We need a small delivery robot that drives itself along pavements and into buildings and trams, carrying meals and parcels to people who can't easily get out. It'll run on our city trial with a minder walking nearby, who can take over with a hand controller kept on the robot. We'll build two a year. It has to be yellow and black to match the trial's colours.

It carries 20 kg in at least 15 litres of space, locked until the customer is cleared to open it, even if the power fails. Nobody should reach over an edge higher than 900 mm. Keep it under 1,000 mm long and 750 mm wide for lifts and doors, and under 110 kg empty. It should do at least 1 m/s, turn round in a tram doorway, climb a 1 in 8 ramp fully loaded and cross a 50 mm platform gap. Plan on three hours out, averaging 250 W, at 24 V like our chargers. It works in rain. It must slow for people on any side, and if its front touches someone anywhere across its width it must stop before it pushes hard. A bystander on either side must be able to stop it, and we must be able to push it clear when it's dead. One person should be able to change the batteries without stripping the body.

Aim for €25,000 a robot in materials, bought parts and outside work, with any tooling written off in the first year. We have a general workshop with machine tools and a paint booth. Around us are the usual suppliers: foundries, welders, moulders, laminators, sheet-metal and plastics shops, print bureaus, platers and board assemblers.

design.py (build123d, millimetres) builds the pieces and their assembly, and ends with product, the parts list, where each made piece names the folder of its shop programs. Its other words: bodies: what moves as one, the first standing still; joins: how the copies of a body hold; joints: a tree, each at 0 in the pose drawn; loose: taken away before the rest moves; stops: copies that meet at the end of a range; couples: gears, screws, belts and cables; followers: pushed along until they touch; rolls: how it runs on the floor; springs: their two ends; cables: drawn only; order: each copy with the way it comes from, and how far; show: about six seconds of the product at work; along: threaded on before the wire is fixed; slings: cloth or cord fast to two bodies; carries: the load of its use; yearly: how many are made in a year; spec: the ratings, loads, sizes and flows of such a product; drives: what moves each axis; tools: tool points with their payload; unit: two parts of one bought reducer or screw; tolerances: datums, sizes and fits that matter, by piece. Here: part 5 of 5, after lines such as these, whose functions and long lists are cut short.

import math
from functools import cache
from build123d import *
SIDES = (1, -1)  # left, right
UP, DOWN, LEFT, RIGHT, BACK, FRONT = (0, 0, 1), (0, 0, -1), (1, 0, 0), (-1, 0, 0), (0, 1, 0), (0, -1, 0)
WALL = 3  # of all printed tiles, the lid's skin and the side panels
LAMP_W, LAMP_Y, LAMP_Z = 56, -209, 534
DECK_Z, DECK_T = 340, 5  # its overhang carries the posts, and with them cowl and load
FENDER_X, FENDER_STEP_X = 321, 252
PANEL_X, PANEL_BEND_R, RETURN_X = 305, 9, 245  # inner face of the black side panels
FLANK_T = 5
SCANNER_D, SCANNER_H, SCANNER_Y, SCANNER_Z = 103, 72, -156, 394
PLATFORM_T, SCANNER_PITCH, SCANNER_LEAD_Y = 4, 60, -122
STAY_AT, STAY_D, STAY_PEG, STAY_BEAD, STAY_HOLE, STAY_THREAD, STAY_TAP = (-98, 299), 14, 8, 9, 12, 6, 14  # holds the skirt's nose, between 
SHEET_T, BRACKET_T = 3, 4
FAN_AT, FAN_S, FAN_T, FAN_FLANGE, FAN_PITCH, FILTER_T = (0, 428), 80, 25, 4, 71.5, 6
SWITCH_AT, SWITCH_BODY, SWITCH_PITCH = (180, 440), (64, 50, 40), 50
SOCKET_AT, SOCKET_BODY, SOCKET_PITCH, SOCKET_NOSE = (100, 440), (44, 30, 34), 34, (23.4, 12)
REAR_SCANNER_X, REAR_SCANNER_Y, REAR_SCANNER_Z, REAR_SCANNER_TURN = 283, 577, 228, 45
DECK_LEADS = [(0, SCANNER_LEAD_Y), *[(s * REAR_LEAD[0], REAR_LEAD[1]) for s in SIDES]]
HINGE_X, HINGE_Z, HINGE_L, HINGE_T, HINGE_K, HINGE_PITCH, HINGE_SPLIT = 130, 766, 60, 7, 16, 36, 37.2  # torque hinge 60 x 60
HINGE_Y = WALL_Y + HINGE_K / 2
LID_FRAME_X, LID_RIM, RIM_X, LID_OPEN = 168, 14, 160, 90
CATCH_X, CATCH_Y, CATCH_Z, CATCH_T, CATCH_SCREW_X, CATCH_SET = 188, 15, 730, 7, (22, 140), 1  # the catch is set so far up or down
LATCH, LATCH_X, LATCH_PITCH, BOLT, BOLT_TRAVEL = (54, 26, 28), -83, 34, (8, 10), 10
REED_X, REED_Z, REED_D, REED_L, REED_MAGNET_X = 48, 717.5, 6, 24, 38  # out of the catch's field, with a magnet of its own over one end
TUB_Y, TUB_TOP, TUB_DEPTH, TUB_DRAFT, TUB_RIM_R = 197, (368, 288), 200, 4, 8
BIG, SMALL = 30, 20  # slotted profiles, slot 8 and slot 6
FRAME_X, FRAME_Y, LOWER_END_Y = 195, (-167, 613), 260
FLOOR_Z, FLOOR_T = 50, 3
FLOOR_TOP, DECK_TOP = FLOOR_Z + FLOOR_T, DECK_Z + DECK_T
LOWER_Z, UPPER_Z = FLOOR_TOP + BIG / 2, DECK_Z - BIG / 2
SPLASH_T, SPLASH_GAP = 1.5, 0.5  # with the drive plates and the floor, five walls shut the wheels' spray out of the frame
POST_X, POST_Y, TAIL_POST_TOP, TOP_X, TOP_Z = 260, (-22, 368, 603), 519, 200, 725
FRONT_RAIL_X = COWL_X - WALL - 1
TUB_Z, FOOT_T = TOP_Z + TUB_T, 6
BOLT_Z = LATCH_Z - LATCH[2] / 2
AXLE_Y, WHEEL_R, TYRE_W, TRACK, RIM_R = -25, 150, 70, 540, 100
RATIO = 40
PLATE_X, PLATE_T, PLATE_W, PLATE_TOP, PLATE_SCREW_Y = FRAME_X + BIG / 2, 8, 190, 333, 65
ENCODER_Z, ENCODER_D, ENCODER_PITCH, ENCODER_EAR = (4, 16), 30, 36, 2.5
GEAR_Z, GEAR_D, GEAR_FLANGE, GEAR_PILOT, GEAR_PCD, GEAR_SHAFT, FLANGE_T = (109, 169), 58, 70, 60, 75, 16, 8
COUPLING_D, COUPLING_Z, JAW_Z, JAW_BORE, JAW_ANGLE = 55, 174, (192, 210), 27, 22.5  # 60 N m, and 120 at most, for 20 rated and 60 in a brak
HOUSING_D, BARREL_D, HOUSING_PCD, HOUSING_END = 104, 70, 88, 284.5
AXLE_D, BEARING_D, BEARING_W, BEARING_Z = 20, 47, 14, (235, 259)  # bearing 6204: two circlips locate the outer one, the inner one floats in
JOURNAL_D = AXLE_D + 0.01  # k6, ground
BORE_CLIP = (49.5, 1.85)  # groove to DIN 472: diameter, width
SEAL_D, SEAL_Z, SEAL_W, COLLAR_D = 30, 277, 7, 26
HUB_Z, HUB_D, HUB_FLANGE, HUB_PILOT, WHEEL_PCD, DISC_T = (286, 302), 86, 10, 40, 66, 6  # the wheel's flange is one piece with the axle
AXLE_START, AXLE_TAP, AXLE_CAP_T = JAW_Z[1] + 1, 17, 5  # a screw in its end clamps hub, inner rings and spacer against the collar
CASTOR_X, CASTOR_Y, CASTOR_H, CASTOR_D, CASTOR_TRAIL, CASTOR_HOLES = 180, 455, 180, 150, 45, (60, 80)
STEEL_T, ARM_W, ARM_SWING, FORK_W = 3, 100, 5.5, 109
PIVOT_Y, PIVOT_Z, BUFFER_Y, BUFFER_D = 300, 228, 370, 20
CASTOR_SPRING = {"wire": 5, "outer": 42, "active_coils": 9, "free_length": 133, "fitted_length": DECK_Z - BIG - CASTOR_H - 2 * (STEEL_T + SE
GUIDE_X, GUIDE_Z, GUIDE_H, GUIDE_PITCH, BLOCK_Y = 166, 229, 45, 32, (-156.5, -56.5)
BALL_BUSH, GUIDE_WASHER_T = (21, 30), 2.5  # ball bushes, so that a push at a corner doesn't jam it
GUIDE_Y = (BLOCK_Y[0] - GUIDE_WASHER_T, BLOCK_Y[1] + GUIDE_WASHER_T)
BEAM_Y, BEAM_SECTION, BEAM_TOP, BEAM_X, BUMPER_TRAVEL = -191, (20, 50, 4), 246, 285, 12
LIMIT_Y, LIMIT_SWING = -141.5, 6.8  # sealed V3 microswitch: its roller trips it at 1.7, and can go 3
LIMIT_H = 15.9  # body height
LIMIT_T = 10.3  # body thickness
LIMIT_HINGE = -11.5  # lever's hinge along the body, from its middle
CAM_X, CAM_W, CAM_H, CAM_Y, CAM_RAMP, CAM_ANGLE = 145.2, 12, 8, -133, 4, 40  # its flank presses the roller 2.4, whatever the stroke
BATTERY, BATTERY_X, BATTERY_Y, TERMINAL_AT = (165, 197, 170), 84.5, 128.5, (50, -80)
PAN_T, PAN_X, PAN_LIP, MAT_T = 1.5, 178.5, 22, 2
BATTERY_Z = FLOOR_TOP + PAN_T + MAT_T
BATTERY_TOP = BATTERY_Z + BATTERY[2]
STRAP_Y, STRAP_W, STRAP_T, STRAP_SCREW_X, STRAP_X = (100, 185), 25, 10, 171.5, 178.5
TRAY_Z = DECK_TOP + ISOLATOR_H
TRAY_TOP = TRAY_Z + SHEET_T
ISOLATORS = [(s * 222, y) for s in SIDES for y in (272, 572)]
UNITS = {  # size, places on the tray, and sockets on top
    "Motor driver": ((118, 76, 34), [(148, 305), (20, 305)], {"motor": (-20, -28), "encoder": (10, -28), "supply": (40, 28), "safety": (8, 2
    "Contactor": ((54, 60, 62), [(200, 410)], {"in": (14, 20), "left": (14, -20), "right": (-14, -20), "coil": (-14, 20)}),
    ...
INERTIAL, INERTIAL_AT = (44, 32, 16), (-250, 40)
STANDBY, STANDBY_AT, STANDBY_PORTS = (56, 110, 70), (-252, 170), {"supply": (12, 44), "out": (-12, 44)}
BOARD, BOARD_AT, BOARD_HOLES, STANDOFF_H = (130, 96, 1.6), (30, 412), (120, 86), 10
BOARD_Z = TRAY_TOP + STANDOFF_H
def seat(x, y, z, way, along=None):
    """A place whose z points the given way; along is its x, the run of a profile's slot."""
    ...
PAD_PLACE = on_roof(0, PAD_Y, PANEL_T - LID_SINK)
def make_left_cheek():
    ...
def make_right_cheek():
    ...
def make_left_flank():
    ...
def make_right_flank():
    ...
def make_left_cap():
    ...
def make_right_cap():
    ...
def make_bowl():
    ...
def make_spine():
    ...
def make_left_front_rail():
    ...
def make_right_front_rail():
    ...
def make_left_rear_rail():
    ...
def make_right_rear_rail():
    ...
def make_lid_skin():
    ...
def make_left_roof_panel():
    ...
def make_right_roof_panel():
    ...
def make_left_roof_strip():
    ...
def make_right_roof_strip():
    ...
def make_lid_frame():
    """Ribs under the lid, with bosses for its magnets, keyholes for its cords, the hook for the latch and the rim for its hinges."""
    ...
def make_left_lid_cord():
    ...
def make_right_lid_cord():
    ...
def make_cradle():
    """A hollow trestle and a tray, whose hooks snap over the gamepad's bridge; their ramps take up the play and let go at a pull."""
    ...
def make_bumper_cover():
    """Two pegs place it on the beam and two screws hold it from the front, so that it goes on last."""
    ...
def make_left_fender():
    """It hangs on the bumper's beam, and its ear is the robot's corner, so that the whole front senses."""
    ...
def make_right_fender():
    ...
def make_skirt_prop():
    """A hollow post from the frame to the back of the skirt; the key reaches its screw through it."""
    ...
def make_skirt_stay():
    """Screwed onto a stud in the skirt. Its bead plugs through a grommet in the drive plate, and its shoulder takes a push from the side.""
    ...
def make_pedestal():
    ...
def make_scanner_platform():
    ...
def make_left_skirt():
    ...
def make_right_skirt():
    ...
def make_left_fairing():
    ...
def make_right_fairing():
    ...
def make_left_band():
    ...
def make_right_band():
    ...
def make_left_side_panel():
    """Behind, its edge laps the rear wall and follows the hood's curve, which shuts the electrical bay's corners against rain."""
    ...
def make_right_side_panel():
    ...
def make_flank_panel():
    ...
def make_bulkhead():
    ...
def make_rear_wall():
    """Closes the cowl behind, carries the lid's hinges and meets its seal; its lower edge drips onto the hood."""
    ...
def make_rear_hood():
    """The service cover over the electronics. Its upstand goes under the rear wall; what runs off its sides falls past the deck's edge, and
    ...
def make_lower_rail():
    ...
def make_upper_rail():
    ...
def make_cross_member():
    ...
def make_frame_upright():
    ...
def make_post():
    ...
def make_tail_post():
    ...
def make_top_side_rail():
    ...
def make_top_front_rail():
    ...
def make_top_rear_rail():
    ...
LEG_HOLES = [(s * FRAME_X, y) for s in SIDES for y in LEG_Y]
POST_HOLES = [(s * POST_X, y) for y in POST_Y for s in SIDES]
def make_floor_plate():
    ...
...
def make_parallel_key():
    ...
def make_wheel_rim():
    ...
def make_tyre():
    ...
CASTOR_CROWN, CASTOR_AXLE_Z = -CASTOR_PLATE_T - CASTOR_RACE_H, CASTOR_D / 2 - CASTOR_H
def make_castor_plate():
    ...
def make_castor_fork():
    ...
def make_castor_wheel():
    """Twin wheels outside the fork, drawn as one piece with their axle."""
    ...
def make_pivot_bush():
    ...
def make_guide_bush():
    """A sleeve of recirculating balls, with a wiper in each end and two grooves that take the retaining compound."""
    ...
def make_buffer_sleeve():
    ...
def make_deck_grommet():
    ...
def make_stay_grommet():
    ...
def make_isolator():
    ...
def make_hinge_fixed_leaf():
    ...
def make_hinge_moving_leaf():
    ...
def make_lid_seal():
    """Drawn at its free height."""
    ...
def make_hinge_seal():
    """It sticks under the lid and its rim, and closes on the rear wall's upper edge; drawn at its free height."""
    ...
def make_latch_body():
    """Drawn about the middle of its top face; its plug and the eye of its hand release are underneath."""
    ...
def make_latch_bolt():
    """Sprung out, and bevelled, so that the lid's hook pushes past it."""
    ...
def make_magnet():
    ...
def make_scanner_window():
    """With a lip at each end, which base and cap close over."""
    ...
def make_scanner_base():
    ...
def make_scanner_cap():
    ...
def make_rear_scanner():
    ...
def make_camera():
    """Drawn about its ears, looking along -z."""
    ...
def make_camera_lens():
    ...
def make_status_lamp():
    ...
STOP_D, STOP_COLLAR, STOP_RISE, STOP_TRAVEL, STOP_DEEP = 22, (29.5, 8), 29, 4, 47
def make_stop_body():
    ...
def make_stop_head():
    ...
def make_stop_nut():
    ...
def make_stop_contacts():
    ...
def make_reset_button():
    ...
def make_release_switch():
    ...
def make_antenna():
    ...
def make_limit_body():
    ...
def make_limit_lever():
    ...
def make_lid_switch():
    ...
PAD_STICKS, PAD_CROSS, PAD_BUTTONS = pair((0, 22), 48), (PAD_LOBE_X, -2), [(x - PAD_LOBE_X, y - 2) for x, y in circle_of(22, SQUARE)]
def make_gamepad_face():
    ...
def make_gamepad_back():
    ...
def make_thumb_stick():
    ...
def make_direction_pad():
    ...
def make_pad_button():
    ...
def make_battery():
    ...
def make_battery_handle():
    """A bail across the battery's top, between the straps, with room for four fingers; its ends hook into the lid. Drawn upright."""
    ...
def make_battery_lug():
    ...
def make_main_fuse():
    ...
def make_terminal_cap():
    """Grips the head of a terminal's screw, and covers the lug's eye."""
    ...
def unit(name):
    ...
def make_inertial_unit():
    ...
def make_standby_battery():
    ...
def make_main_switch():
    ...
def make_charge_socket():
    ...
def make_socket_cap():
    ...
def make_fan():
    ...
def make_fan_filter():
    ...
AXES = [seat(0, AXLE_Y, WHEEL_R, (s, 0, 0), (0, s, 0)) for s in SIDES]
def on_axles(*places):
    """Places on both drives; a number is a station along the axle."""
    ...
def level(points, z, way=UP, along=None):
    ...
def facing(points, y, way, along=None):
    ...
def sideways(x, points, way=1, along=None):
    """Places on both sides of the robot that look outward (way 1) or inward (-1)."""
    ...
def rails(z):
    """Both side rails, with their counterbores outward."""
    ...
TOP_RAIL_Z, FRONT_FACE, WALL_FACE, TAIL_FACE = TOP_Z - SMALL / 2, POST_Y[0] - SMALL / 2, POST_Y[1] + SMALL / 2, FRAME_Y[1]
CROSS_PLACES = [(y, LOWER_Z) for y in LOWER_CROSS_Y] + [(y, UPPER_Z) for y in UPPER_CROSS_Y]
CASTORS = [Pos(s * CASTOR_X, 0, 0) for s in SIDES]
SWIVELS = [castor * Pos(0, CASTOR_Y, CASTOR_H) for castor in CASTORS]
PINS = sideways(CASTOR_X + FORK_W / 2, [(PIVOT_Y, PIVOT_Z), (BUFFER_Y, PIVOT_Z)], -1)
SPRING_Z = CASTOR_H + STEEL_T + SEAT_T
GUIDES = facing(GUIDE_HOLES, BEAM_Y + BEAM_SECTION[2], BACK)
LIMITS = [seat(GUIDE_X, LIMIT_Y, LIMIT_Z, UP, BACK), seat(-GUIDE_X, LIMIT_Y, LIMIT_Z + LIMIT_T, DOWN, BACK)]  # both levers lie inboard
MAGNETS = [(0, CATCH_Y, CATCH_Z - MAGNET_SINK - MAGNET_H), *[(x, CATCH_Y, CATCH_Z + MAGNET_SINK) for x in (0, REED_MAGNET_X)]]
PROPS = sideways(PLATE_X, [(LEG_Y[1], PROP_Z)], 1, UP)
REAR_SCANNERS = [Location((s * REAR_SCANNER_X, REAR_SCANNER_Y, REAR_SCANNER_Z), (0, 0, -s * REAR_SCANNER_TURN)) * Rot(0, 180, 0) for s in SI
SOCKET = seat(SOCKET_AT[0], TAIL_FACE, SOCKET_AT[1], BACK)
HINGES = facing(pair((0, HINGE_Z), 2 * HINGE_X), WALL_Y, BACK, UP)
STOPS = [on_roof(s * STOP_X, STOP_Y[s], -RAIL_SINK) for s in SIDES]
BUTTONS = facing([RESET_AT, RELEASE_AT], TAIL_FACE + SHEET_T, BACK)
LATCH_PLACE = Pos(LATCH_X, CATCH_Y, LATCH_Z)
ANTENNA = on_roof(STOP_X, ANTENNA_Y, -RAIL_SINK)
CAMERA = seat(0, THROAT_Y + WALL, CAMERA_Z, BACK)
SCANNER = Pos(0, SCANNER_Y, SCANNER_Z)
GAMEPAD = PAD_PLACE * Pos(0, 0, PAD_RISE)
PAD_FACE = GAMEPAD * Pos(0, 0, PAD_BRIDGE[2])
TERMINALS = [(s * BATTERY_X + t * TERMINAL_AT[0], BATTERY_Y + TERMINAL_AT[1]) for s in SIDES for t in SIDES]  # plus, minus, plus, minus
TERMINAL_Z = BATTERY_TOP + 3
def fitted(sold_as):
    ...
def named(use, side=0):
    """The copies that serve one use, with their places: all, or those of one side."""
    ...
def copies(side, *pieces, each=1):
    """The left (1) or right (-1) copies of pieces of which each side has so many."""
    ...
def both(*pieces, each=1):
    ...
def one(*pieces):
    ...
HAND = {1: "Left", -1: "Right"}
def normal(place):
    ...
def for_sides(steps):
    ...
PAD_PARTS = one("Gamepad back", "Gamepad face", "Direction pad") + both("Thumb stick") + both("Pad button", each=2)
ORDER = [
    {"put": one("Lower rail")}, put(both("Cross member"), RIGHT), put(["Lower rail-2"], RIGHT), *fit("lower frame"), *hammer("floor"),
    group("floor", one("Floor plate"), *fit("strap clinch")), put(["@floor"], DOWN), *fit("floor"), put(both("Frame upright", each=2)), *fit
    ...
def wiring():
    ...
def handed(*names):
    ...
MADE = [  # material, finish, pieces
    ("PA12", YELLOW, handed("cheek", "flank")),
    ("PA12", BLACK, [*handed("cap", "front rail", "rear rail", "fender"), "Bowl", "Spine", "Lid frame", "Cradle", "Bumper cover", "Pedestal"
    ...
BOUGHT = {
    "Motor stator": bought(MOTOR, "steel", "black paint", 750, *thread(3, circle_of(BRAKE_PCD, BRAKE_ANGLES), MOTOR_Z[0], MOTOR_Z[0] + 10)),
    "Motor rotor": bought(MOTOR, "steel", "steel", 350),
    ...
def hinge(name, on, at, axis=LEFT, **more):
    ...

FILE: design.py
def side_bodies(s):
    side = HAND[s].lower()
    return {
        f"{side} wheel": [*copies(s, "Gearhead output", "Gear coupling hub", "Coupling spider", "Axle coupling hub", "Axle", "Axle cap", "Bearing spacer", "Wheel rim", "Tyre"),
                          *copies(s, "Parallel key", "Bearing inner ring", each=2), *named("axle", s), *named("coupling", s), *named("wheel", s)],
        f"{side} rotor": copies(s, "Motor rotor", "Gearhead sun", "Brake disc", "Encoder disc"),
        f"{side} castor arm": [*copies(s, "Castor arm", "Castor plate"), *copies(s, "Pivot bush", each=2), copies(s, "Spring seat", each=2)[0], *named("castor", s), *named("castor locks", s)],
        f"{side} swivel": copies(s, "Castor fork"),
        f"{side} castor": copies(s, "Castor wheel"),
        f"{side} stop": copies(s, "Stop head"),
        f"{side} lever": copies(s, "Limit lever"),
    }


def side_joints(s):
    side, x, stop = HAND[s].lower(), s * CASTOR_X, STOPS[s < 0]
    return [
        hinge(f"{side} wheel", "frame", (s * TRACK / 2, AXLE_Y, WHEEL_R)),
        hinge(f"{side} rotor", "frame", (s * MOTOR_PLUG_Z, AXLE_Y, WHEEL_R)),
        hinge(f"{side} castor arm", "frame", (x, PIVOT_Y, PIVOT_Z), range=[0, ARM_SWING]),
        hinge(f"{side} swivel", f"{side} castor arm", (x, CASTOR_Y, CASTOR_H + CASTOR_CROWN), UP),
        hinge(f"{side} castor", f"{side} swivel", (x, CASTOR_Y + CASTOR_TRAIL, CASTOR_D / 2)),
        {"name": f"{side} stop", "type": "slide", "on": "frame", "moves": f"{side} stop", "at": list(stop.position), "axis": [-v for v in normal(stop)], "range": [0, STOP_TRAVEL],
         "holds_by": copies(s, "Stop head", "Stop body")},
        hinge(f"{side} lever", "frame", (LIMITS[s < 0] * Pos(LIMIT_HINGE, LIMIT_H / 2 + 0.25, LIMIT_T / 2)).position, (0, 0, -s), range=[0, LIMIT_SWING]),
    ]


def side_joins(s):
    hand = HAND[s]
    cheek, flank, cap, front, rear = one(*(f"{hand} {tile}" for tile in ("cheek", "flank", "cap", "front rail", "rear rail")))
    glued = [(cheek, "Bowl-1"), (cheek, flank), (cheek, cap), (cheek, front), (flank, front), (flank, rear), (front, rear), ("Lid seal-1", front), ("Lid seal-1", rear),
             (f"{hand} roof panel-1", "Lid skin-1"), (f"{hand} roof strip-1", "Lid skin-1"), (*copies(s, "Flank panel"), f"{hand} side panel-1"), copies(s, "Strap pad", "Battery strap"),
             *[(bush, *copies(s, "Guide block")) for bush in copies(s, "Guide bush", each=2)]]
    low_seat, high_seat = copies(s, "Spring seat", each=2)
    pressed = [(low_seat, *copies(s, "Castor arm")), (high_seat, *copies(s, "Castor bracket")), copies(s, "Shaft seal", "Bearing housing"),
               *[(ring, *copies(s, host)) for piece, host in (("Pivot bush", "Castor arm"), ("Bearing inner ring", "Axle")) for ring in copies(s, piece, each=2)],
               *[(insert, f"{hand} fender-1") for insert in named("fender inserts", s)], (*named("stay", s), f"{hand} skirt-1"), *[(nut, *copies(s, "Scanner bracket")) for nut in named("bracket clinch", s)]]
    clamped = [copies(s, "Gear coupling hub", "Gearhead output")]
    return [[*two, kind] for kind, twos in (("glue", glued), ("press", pressed), ("clamp", clamped)) for two in twos]


def side_springs(s):
    side, x = HAND[s].lower(), s * CASTOR_X
    return [{"copy": copies(s, "Castor spring")[0], "from": [f"{side} castor arm", [x, CASTOR_Y, SPRING_Z]], "to": ["frame", [x, CASTOR_Y, SPRING_Z + CASTOR_SPRING["fitted_length"]]]},
            {"copy": copies(s, "Bumper spring")[0], "from": ["bumper", [s * GUIDE_X, BEAM_Y + BEAM_SECTION[2], GUIDE_Z]], "to": ["frame", [s * GUIDE_X, GUIDE_Y[0], GUIDE_Z]]}]


if __name__ == "__main__":
    assembly = Compound(children=[
        *[place * make_lower_rail() for place in rails(LOWER_Z)],  # Lower rail
        *[place * make_upper_rail() for place in rails(UPPER_Z)],  # Upper rail
        *[seat(BIG / 2 - FRAME_X, y, z, LEFT) * make_cross_member() for y, z in CROSS_PLACES],  # Cross member
        *[place * make_frame_upright() for place in level(LEG_HOLES, FLOOR_TOP + BIG)],  # Frame upright
        *[place * make_post() for place in level(POST_HOLES[:4], DECK_TOP)],  # Post
        *[place * make_tail_post() for place in level(POST_HOLES[4:], DECK_TOP)],  # Tail post
        *[place * make_top_side_rail() for place in facing(pair((0, TOP_RAIL_Z), 2 * TOP_X), FRONT_FACE + SMALL, BACK)],  # Top side rail
        seat(-FRONT_RAIL_X, POST_Y[0], TOP_RAIL_Z, LEFT) * make_top_front_rail(),  # Top front rail-1
        seat(-POST_X - SMALL / 2, POST_Y[1], TOP_RAIL_Z, LEFT) * make_top_rear_rail(),  # Top rear rail-1
        Pos(0, 0, FLOOR_Z) * make_floor_plate(),  # Floor plate-1
        Pos(0, 0, DECK_Z) * make_deck_plate(),  # Deck plate-1
        *[seat(x, 0, 0, LEFT) * make_front_splash_wall() for x in (PLATE_X, -PLATE_X - SPLASH_T)],  # Front splash wall
        *[seat(x, 0, 0, LEFT) * make_side_splash_wall() for x in (PLATE_X, -PLATE_X - SPLASH_T)],  # Side splash wall
        seat(0, SPLASH_END_Y + SPLASH_T, 0, FRONT) * make_rear_splash_wall(),  # Rear splash wall-1

        *[seat(x, AXLE_Y, WHEEL_R, LEFT) * make_drive_plate() for x in (PLATE_X, -PLATE_X - PLATE_T)],  # Drive plate
        *[place * make_bearing_housing() for place in AXES],  # Bearing housing
        *[place * make_bearing_inner() for place in on_axles(*BEARING_Z)],  # Bearing inner ring
        *[place * make_bearing_outer() for place in on_axles(*BEARING_Z)],  # Bearing outer ring
        *[place * make_bearing_spacer() for place in on_axles(BEARING_Z[0] + BEARING_W)],  # Bearing spacer
        *[place * make_internal_circlip_ring() for place in on_axles(BEARING_Z[1] - INTERNAL_CIRCLIP_T, CLIP_Z)],  # Bore circlip
        *[place * make_shaft_seal() for place in on_axles(SEAL_Z)],  # Shaft seal
        *[place * make_axle() for place in AXES],  # Axle
        *[place * make_parallel_key() for place in on_axles(*KEY_SEATS)],  # Parallel key
        *[place * make_axle_coupling_hub() for place in AXES],  # Axle coupling hub
        *[place * make_axle_cap() for place in on_axles(JAW_Z[1] - AXLE_CAP_T)],  # Axle cap
        *[place * make_coupling_spider() for place in AXES],  # Coupling spider
        *[place * make_gear_coupling_hub() for place in AXES],  # Gear coupling hub
        *[place * make_gearhead_case() for place in AXES],  # Gearhead case
        *[place * make_gearhead_output() for place in AXES],  # Gearhead output
        *[place * make_gearhead_sun() for place in AXES],  # Gearhead sun
        *[place * make_motor_stator() for place in AXES],  # Motor stator
        *[place * make_motor_rotor() for place in AXES],  # Motor rotor
        *[place * make_brake_body() for place in AXES],  # Brake body
        *[place * make_brake_disc() for place in AXES],  # Brake disc
        *[place * make_encoder_plate() for place in on_axles(ENCODER_Z[1])],  # Encoder plate
        *[place * make_encoder_body() for place in AXES],  # Encoder body
        *[place * make_encoder_disc() for place in AXES],  # Encoder disc
        *[place * make_wheel_rim() for place in AXES],  # Wheel rim
        *[place * make_tyre() for place in AXES],  # Tyre

        *[place * make_castor_bracket() for place in CASTORS],  # Castor bracket
        *[place * make_castor_arm() for place in CASTORS],  # Castor arm
        *[place * make_pivot_pin() for place in PINS],  # Pivot pin
        *[seat(s * (CASTOR_X + t * ARM_W / 2), PIVOT_Y, PIVOT_Z, (s * t, 0, 0)) * make_pivot_bush() for s in SIDES for t in SIDES],  # Pivot bush
        *[place * make_buffer_sleeve() for place in sideways(CASTOR_X, [(BUFFER_Y, PIVOT_Z)])],  # Buffer sleeve
        *[castor * seat(0, CASTOR_Y, z, way) * make_spring_seat() for castor in CASTORS for z, way in ((CASTOR_H + STEEL_T, UP), (DECK_Z - BIG - STEEL_T, DOWN))],  # Spring seat
        *[castor * Pos(0, CASTOR_Y, SPRING_Z) * make_castor_spring() for castor in CASTORS],  # Castor spring
        *[place * make_castor_plate() for place in SWIVELS],  # Castor plate
        *[place * make_castor_fork() for place in SWIVELS],  # Castor fork
        *[place * seat(0, CASTOR_TRAIL, CASTOR_AXLE_Z, LEFT) * make_castor_wheel() for place in SWIVELS],  # Castor wheel

        *[Pos(s * GUIDE_X, 0, GUIDE_Z) * make_guide_block() for s in SIDES],  # Guide block
        *[seat(s * GUIDE_X, y, GUIDE_Z, way) * make_guide_bush() for s in SIDES for y, way in zip(BLOCK_Y, (BACK, FRONT))],  # Guide bush
        *[place * make_guide_pin() for place in GUIDES],  # Guide pin
        *[place * make_bumper_spring() for place in GUIDES],  # Bumper spring
        *[place * make_limit_body() for place in LIMITS],  # Limit switch
        *[place * make_limit_lever() for place in LIMITS],  # Limit lever
        seat(0, BEAM_Y, BEAM_TOP, DOWN, RIGHT) * make_bumper_beam(),  # Bumper beam-1
        Pos() * make_bumper_cover(),  # Bumper cover-1
        *[Pos(s * CAM_X, 0, 0) * make_bumper_cam() for s in SIDES],  # Bumper cam
        Pos() * make_left_fender(),  # Left fender-1
        Pos() * make_right_fender(),  # Right fender-1

        Pos(0, 0, FLOOR_TOP) * make_battery_pan(),  # Battery pan-1
        Pos(0, BATTERY_Y, FLOOR_TOP + PAN_T) * make_battery_mat(),  # Battery mat-1
        *[Pos(s * BATTERY_X, BATTERY_Y, BATTERY_Z) * make_battery() for s in SIDES],  # Battery
        *[Pos(s * BATTERY_X, BATTERY_Y, BATTERY_TOP) * make_battery_handle() for s in SIDES],  # Battery handle
        *[Pos(0, y, BATTERY_TOP) * make_strap_pad() for y in STRAP_Y],  # Strap pad
        *[Pos(0, y, BATTERY_TOP + MAT_T) * make_battery_strap() for y in STRAP_Y],  # Battery strap
        Pos(*TERMINALS[0], TERMINAL_Z) * make_main_fuse(),  # Main fuse-1
        *[place * make_battery_lug() for place in level(TERMINALS[1:], TERMINAL_Z)],  # Battery lug
        *[place * make_isolator() for place in level(ISOLATORS, DECK_TOP)],  # Isolator
        *[place * make_terminal_cap() for place in level(TERMINALS, TERMINAL_Z + 2)],  # Terminal cap
        *[place * make_deck_grommet() for place in level(DECK_LEADS, DECK_Z)],  # Deck grommet
        Pos(0, 0, DECK_TOP) * make_cable_comb(),  # Cable comb-1
        Pos(0, 0, TRAY_Z) * make_electronics_tray(),  # Electronics tray-1
        *[place * unit("Motor driver") for place in level(UNITS["Motor driver"][1], TRAY_TOP)],  # Motor driver
        Pos(*UNITS["Contactor"][1][0], TRAY_TOP) * unit("Contactor"),  # Contactor-1
        Pos(*UNITS["Safety relay"][1][0], TRAY_TOP) * unit("Safety relay"),  # Safety relay-1
        Pos(*UNITS["Fuse block"][1][0], TRAY_TOP) * unit("Fuse block"),  # Fuse block-1
        Pos(*UNITS["Converter"][1][0], TRAY_TOP) * unit("Converter"),  # Converter-1
        Pos(*UNITS["Computer"][1][0], TRAY_TOP) * unit("Computer"),  # Computer-1
        Pos(*UNITS["Network switch"][1][0], TRAY_TOP) * unit("Network switch"),  # Network switch-1
        Pos(*UNITS["Wireless module"][1][0], TRAY_TOP) * unit("Wireless module"),  # Wireless module-1
        Pos(*UNITS["Scanner interface"][1][0], TRAY_TOP) * unit("Scanner interface"),  # Scanner interface-1
        Pos(*BOARD_AT, BOARD_Z) * make_control_board(),  # Control board-1
        Pos(*INERTIAL_AT, DECK_TOP) * make_inertial_unit(),  # Inertial unit-1
        Pos(*STANDBY_AT, DECK_TOP) * make_standby_battery(),  # Standby battery-1
        Pos(0, 0, DECK_TOP) * make_pedestal(),  # Pedestal-1
        Pos(0, 0, SCANNER_Z - PLATFORM_T) * make_scanner_platform(),  # Scanner platform-1
        SCANNER * make_scanner_base(),  # Scanner base-1
        SCANNER * make_scanner_window(),  # Scanner window-1
        SCANNER * make_scanner_cap(),  # Scanner cap-1
        seat(0, TAIL_FACE + SHEET_T, 0, FRONT) * make_rear_panel(),  # Rear panel-1
        seat(SWITCH_AT[0], TAIL_FACE, SWITCH_AT[1], BACK) * make_main_switch(),  # Main switch-1
        SOCKET * make_charge_socket(),  # Charge socket-1
        SOCKET * make_socket_cap(),  # Socket cap-1
        BUTTONS[0] * make_reset_button(),  # Reset button-1
        BUTTONS[1] * make_release_switch(),  # Release switch-1
        *[place * make_stop_nut() for place in BUTTONS],  # Button nut
        *[place * make_stop_contacts() for place in BUTTONS],  # Button contacts
        seat(FAN_AT[0], TAIL_FACE, FAN_AT[1], BACK) * make_fan(),  # Fan-1
        *[seat(FAN_AT[0], y, FAN_AT[1], way) * make_fan_filter() for y, way in ((TAIL_FACE + SHEET_T, BACK), (TAIL_FACE - FAN_T, FRONT))],  # Fan filter
        Pos() * make_fan_shroud(),  # Fan shroud-1
        *[Pos(s * REAR_SCANNER_X, 0, 0) * make_scanner_bracket() for s in SIDES],  # Scanner bracket
        *[place * make_rear_scanner() for place in REAR_SCANNERS],  # Rear scanner

        *[place * Pos(0, 0, SPLASH_T) * make_skirt_prop() for place in PROPS],  # Skirt prop
        *[place * make_skirt_stay() for place in sideways(FENDER_X, [STAY_AT], -1)],  # Skirt stay
        *[place * make_stay_grommet() for place in sideways(PLATE_X, [STAY_AT])],  # Stay grommet
        Pos() * make_left_skirt(),  # Left skirt-1
        Pos() * make_right_skirt(),  # Right skirt-1
        Pos() * make_left_fairing(),  # Left fairing-1
        Pos() * make_right_fairing(),  # Right fairing-1
        Pos() * make_left_band(),  # Left band-1
        Pos() * make_right_band(),  # Right band-1
        Pos() * make_left_side_panel(),  # Left side panel-1
        Pos() * make_right_side_panel(),  # Right side panel-1
        *[Pos(s * (PANEL_X + WALL + FLANK_T / 2) - FLANK_T / 2, 0, 0) * make_flank_panel() for s in SIDES],  # Flank panel
        Pos() * make_bulkhead(),  # Bulkhead-1
        Pos() * make_rear_wall(),  # Rear wall-1
        Pos() * make_rear_hood(),  # Rear hood-1
        Pos(0, TUB_Y, TUB_Z) * make_cargo_tub(),  # Cargo tub-1
        Pos() * make_catch_block(),  # Catch block-1
        LATCH_PLACE * make_latch_body(),  # Latch body-1
        LATCH_PLACE * make_latch_bolt(),  # Latch bolt-1
        seat(REED_X, CATCH_Y, REED_Z, LEFT) * make_lid_switch(),  # Lid switch-1
        *[Pos(at) * make_magnet() for at in MAGNETS],  # Magnet

        Pos() * make_bowl(),  # Bowl-1
        Pos() * make_spine(),  # Spine-1
        Pos() * make_left_cheek(),  # Left cheek-1
        Pos() * make_right_cheek(),  # Right cheek-1
        Pos() * make_left_cap(),  # Left cap-1
        Pos() * make_right_cap(),  # Right cap-1
        Pos() * make_left_flank(),  # Left flank-1
        Pos() * make_right_flank(),  # Right flank-1
        Pos() * make_left_front_rail(),  # Left front rail-1
        Pos() * make_right_front_rail(),  # Right front rail-1
        Pos() * make_left_rear_rail(),  # Left rear rail-1
        Pos() * make_right_rear_rail(),  # Right rear rail-1
        Pos() * make_lid_seal(),  # Lid seal-1
        CAMERA * make_camera(),  # Camera-1
        CAMERA * make_camera_lens(),  # Camera lens-1
        Pos(0, LAMP_Y, LAMP_Z - 3) * make_status_lamp(),  # Status lamp-1
        *[place * make_stop_body() for place in STOPS],  # Stop body
        *[place * make_stop_head() for place in STOPS],  # Stop head
        *[place * make_stop_nut() for place in STOPS],  # Stop nut
        *[place * make_stop_contacts() for place in STOPS],  # Stop contacts
        ANTENNA * make_antenna(),  # Antenna-1

        *[place * make_hinge_fixed_leaf() for place in HINGES],  # Hinge fixed leaf
        *[place * make_hinge_moving_leaf() for place in HINGES],  # Hinge moving leaf
        Pos() * make_lid_frame(),  # Lid frame-1
        Pos() * make_hinge_seal(),  # Hinge seal-1
        Pos() * make_left_lid_cord(),  # Left lid cord-1
        Pos() * make_right_lid_cord(),  # Right lid cord-1
        Pos() * make_lid_skin(),  # Lid skin-1
        Pos() * make_left_roof_panel(),  # Left roof panel-1
        Pos() * make_right_roof_panel(),  # Right roof panel-1
        Pos() * make_left_roof_strip(),  # Left roof strip-1
        Pos() * make_right_roof_strip(),  # Right roof strip-1
        PAD_PLACE * make_cradle(),  # Cradle-1
        GAMEPAD * make_gamepad_back(),  # Gamepad back-1
        GAMEPAD * make_gamepad_face(),  # Gamepad face-1
        *[PAD_FACE * Pos(at) * make_thumb_stick() for at in PAD_STICKS],  # Thumb stick
        PAD_FACE * Pos(PAD_CROSS) * make_direction_pad(),  # Direction pad-1
        *[PAD_FACE * Pos(at) * make_pad_button() for at in PAD_BUTTONS],  # Pad button

        *fitted("ISO7380 M4x8"),  # Button screw M4x8
        *fitted("ISO7380 M4x10"),  # Button screw M4x10
        *fitted("ISO7380 M4x16"),  # Button screw M4x16
        *fitted("ISO7380 M4x20"),  # Button screw M4x20
        *fitted("ISO7380 M5x8"),  # Button screw M5x8
        *fitted("ISO7380 M5x10"),  # Button screw M5x10
        *fitted("ISO7380 M5x12"),  # Button screw M5x12
        *fitted("ISO7380 M5x16"),  # Button screw M5x16
        *fitted("ISO7380 M5x30"),  # Button screw M5x30
        *fitted("ISO7380 M5x60"),  # Button screw M5x60
        *fitted("ISO7380 M6x8"),  # Button screw M6x8
        *fitted("ISO7380 M6x10"),  # Button screw M6x10
        *fitted("ISO7380 M6x12"),  # Button screw M6x12
        *fitted("ISO7380 M6x16"),  # Button screw M6x16
        *fitted("ISO7380 M6x35"),  # Button screw M6x35
        *fitted("ISO7380 M8x16"),  # Button screw M8x16
        *fitted("ISO7380 M8x20"),  # Button screw M8x20
        *fitted("ISO7380 M8x40"),  # Button screw M8x40
        *fitted("ISO7380 M8x50"),  # Button screw M8x50
        *fitted("ISO4762 M3x6"),  # Cap screw M3x6
        *fitted("ISO4762 M3x16"),  # Cap screw M3x16
        *fitted("ISO4762 M3x40"),  # Cap screw M3x40
        *fitted("ISO4762 M5x16"),  # Cap screw M5x16
        *fitted("ISO4762 M6x10"),  # Cap screw M6x10
        *fitted("ISO4762 M6x20"),  # Cap screw M6x20
        *fitted("ISO4762 M8x16"),  # Cap screw M8x16
        *fitted("ISO4762 M8x20"),  # Cap screw M8x20
        *fitted("ISO10642 M6x16"),  # Countersunk screw M6x16
        *fitted("TAPPING 3.5x9.5"),  # Tapping screw 3.5x9.5
        *fitted("TAPPING 3.5x19"),  # Tapping screw 3.5x19
        *fitted("ISO10511 M4"),  # Lock nut M4
        *fitted("ISO10511 M6"),  # Lock nut M6
        *fitted("ISO10511 M8"),  # Lock nut M8
        *fitted("ISO4035 M10x1"),  # Thin nut M10x1
        *fitted("ISO7089 M4"),  # Washer M4
        *fitted("ISO7089 M5"),  # Washer M5
        *fitted("ISO7089 M6"),  # Washer M6
        *fitted("ISO7089 M8"),  # Washer M8
        *fitted("ISO7089 M12"),  # Washer M12
        *fitted("CLINCH M5"),  # Clinch nut M5
        *fitted("CLINCH M6"),  # Clinch nut M6
        *fitted("STUD M6x12"),  # Clinch stud M6x12
        *fitted("INSERT M6x10"),  # Insert M6x10
        *fitted("DIN6799 9"),  # E-clip 9
        *fitted("slot_nut M5"),  # Hammer nut M5
        *fitted("slot_nut M6"),  # Hammer nut M6
        *fitted("standoff M3x10"),  # Standoff M3x10
        *fitted("ROD M6x205"),  # Tie rod M6x205
    ])

product = {
    "name": "Autonomous delivery robot",
    "yearly": 2,
    "pieces": {**{name: {"folder": name.lower().replace(" ", "_"), "material": material, "finish": finish} for material, finish, names in MADE for name in names}, **BOUGHT},
    "bodies": {
        "frame": one("Deck plate"), **side_bodies(1), **side_bodies(-1),
        "bumper": [*one("Bumper cover", "Bumper beam", *handed("fender")), *both("Guide pin", "Bumper cam"),
                   *[copy for use in ("guide pin", "guide pin washers", "guide clips", "cam", "cam washers", "cover", "cover clinch", "fender inserts", "beam") for copy in named(use)]],
        "latch": one("Latch bolt"), "socket cap": one("Socket cap"),
        "lid": [*one("Lid frame", "Lid skin", *handed("roof panel", "roof strip"), "Cradle", "Hinge seal"), "Magnet-2", "Magnet-3", *both("Hinge moving leaf"), *named("lid"), *named("lid inserts"), *PAD_PARTS],
    },
    "joins": [
        *for_sides(side_joins),
        *[[nut, sheet, "press"] for use, sheet in (("strap clinch", "Floor plate-1"), ("pedestal clinch", "Deck plate-1"), ("comb clinch", "Deck plate-1"), ("skirt clinch", "Deck plate-1"),
                                                  ("shroud clinch", "Rear panel-1"), ("hinge clinch", "Rear wall-1"), ("cover clinch", "Bumper beam-1")) for nut in named(use)],
        *[[insert, "Lid frame-1", "press"] for insert in named("lid inserts")],  # knurled, and melted in
        *[[cap, screw, "press"] for cap, screw in zip(both("Terminal cap", each=2), named("terminal"))],
        *[[a, b, "glue"] for a, b in (one("Lid frame", "Lid skin"), one("Cradle", "Left roof panel"), one("Cradle", "Right roof panel"), one("Status lamp", "Bowl"), one("Magnet", "Catch block"),
                                      one("Lid switch", "Catch block"), one("Battery mat", "Battery pan"), one("Hinge seal", "Lid frame"), one("Hinge seal", "Lid skin"), ("Magnet-2", "Lid frame-1"), ("Magnet-3", "Lid frame-1"))],
        [*one("Gamepad face", "Cradle"), "snap"],
    ],
    "joints": [
        *for_sides(side_joints),
        {"name": "bumper", "type": "slide", "on": "frame", "moves": "bumper", "at": [0, GUIDE_Y[0], GUIDE_Z], "axis": list(BACK), "range": [0, BUMPER_TRAVEL]},
        {"name": "latch", "type": "slide", "on": "frame", "moves": "latch", "at": [LATCH_X, CATCH_Y, BOLT_Z], "axis": list(RIGHT), "range": [0, BOLT_TRAVEL]},
        {"name": "socket cap", "type": "slide", "on": "frame", "moves": "socket cap", "at": list(SOCKET.position), "axis": list(BACK), "range": [0, 2 * SOCKET_NOSE[1]], "loose": True},  # pulled off for charging
        hinge("lid", "frame", (0, HINGE_Y, HINGE_Z), RIGHT, range=[0, LID_OPEN], after={"latch": BOLT_TRAVEL}, holds_by=one("Hinge moving leaf", "Hinge fixed leaf")),
    ],
    "stops": [
        *[{"joint": f"{HAND[s].lower()} castor arm", "at": at, "between": copies(s, "Castor arm", "Buffer sleeve")} for s in SIDES for at in (0, ARM_SWING)],
        *[{"joint": f"{HAND[s].lower()} stop", "at": STOP_TRAVEL, "between": copies(s, "Stop head", "Stop body")} for s in SIDES],
        {"joint": "bumper", "at": 0, "between": [*named("guide clips", 1), *named("clip washers", 1)]},
        {"joint": "bumper", "at": BUMPER_TRAVEL, "between": [*one("Guide pin"), *named("spring washers", 1)]},
        {"joint": "latch", "at": BOLT_TRAVEL, "between": one("Latch bolt", "Latch body")},
        {"joint": "lid", "at": 0, "between": one("Lid frame", "Catch block")},
    ],
    "slings": [[cord, "frame", "lid"] for cord in one(*handed("lid cord"))],  # taut, they stop the lid upright
    "couples": [{"follows": f"{HAND[s].lower()} rotor", "drive": f"{HAND[s].lower()} wheel", "ratio": RATIO, "between": copies(s, "Gearhead sun", "Gearhead output"), "unit": True} for s in SIDES],
    "drives": [*[{"joint": f"{HAND[s].lower()} wheel", "by": copies(s, "Motor stator", "Motor rotor"), "rated": 20, "peak": 40, "speed": 450, "brake": True} for s in SIDES],
               {"joint": "latch", "by": one("Latch body", "Latch bolt"), "rated": 5, "peak": 10, "speed": 100}],
    "rolls": {"along": list(FRONT), "wheels": [[f"{HAND[s].lower()} {joint}", *copies(s, tyre)] for s in SIDES for joint, tyre in (("wheel", "Tyre"), ("castor", "Castor wheel"))]},
    "springs": for_sides(side_springs),
    "followers": [{"joint": f"{HAND[s].lower()} lever", "between": copies(s, "Limit lever", "Bumper cam"), "toward": -1} for s in SIDES],
    "tools": [{"on": "Cargo tub-1", "at": [0, TUB_Y, TUB_Z - TUB_DEPTH], "payload_kg": 20}],
    "carries": [{"on": one("Cargo tub"), "newtons": 200}],
    # Supply rails
    #   24 V, 60 A: two 12.8 V 40 Ah lithium iron phosphate batteries in series, main fuse, main switch, fuse block.
    #   Charging, 10 A: socket, a fuse of its own, the battery's side of the main switch. So it charges while it is off.
    #   24 V drives, 40 A: fuse block, contactor with precharge, two drivers (10 A rated and 20 A peak for each motor).
    #   24 V control: 3 A to the control board, which makes its own 5 V 1 A; 2 A to the safety relay; 2 A to the standby battery's charger.
    #   12 V, 10 A: converter, to the computer (4 A), the wireless bridge and the network switch (0.5 A each), the front scanner (0.7 A) and the rear ones (0.4 A each).
    # Loads and inputs
    #   Motors: each from its driver, by an 8 cable with three 2.5 mm2 phases and the Hall leads. Encoders: to the same driver, by a 4 cable.
    #   Brakes: the board's two brake outputs, 0.4 A each, fed through an output of the safety relay, by 4 cables.
    #   Drivers: RS-485 from the board, through the right driver to the left; the computer commands the board over a second RS-485 lead.
    #   Scanners: Ethernet and a 12 V lead each, the front one through its interface box. Camera and inertial unit: USB from the computer. Antenna: coaxial, from the bridge.
    #   Fan, lamp and the lid's latch (0.35 A, locked without current): board outputs. Lid switch and the charging socket's inhibit pin: board inputs. Each by a 3 cable.
    # Stop circuit (orange), all on the safety relay
    #   Stop buttons: two channels each. They drop the brakes' feed at once, and the contactor and both drivers' torque 50 ms after the trip, when the brakes grip, until the reset button is pressed and the contactor's mirror contact is seen shut.
    #   Bumper switches: an input each. They stop it in the same way; after a reset the drivers' forward limit stays open while the bumper is in, so that it can only back off.
    #   Permit: two channels of 24 V, each from a high-side switch of its own on the board, by a 4 cable. The board reads both back and drops them in turn for 0.5 ms; the relay stops the robot when either is off.
    #     The scanners slow every point of the outline to 0.08 m/s within 0.7 m of anything, and bar a turn toward what stands within the tail's swing.
    #     The board drops the permit if the robot is faster at 0.65 m, or if the computer falls silent; from 1.18 m/s it stops in 0.35 m on the level, and in 0.6 m down a wet 1 in 8 ramp.
    #     Ahead, what lies under the scanner's beams is left to the camera, which sees the floor from 0.5 m on. None of these sensors is safety rated.
    #   Release key: one contact holds the drives off, the other, while the key is held, lifts both brakes from the standby battery, for half an hour in all, whatever the state of batteries, fuses and stops. It is then pushed by hand.
    "cables": wiring(),
    "tolerances": {
        "Axle": {"general": "ISO 2768-mK", "features": [{"at": [0, JOURNAL_D / 2, BEARING_Z[1]], "size": [-0.008, 0.005], "ra": 0.8}, {"at": [0, SEAL_D / 2, SEAL_Z + SEAL_W / 2], "size": "h9", "ra": 0.4},
                                                        {"at": [0, AXLE_FLANGE[2][0], HUB_Z[1] - 3], "size": "h8"}]},
        "Bearing housing": {"general": "ISO 2768-fH", "features": [{"at": [0, BEARING_D / 2, BEARING_Z[0] + BEARING_W / 2], "size": "H7", "ra": 1.6}, {"at": [0, BEARING_D / 2, BEARING_Z[1] + BEARING_W / 2], "size": "H7", "ra": 1.6},
                                                                   {"at": [0, GEAR_PILOT / 2, GEAR_Z[1] + 2], "size": "H7"}, {"at": [0, HOUSING_OUTSIDE[2][0], PLATE_X + PLATE_T / 2], "size": "h7"},
                                                                   *[{"at": [0, BORE_CLIP[0] / 2, z + BORE_CLIP[1] / 2], "size": "H12"} for z in GROOVE_Z]]},
        "Drive plate": {"general": "ISO 2768-mK", "features": [{"at": [0, BARREL_D / 2, PLATE_T / 2], "size": "H7"}]},
        "Guide pin": {"general": "ISO 2768-mK", "features": [{"at": [0, GUIDE_R, 2 * GUIDE_SHOULDER], "size": "h6", "ra": 0.4}]},
        "Guide block": {"general": "ISO 2768-mK", "features": [{"at": [0, BLOCK_Y[0] + BALL_BUSH[1] / 2, -BALL_BUSH[0] / 2], "size": "H7"}]},
    },
    "order": ORDER,
    "show": [{"move": {"roll": 700}, "seconds": 2.2}, {"move": {"latch": BOLT_TRAVEL}, "seconds": 0.2}, {"move": {"lid": 85}, "seconds": 1.2}, {"move": {"lid": 0}, "seconds": 1},
             {"move": {"latch": 0}, "seconds": 0.2}, {"move": {"roll": 1200}, "seconds": 1.6}],
    "spec": {"grams": 76000, "volts": 24, "watts": 250, "run_hours": 3, "use": "outdoor"},
}
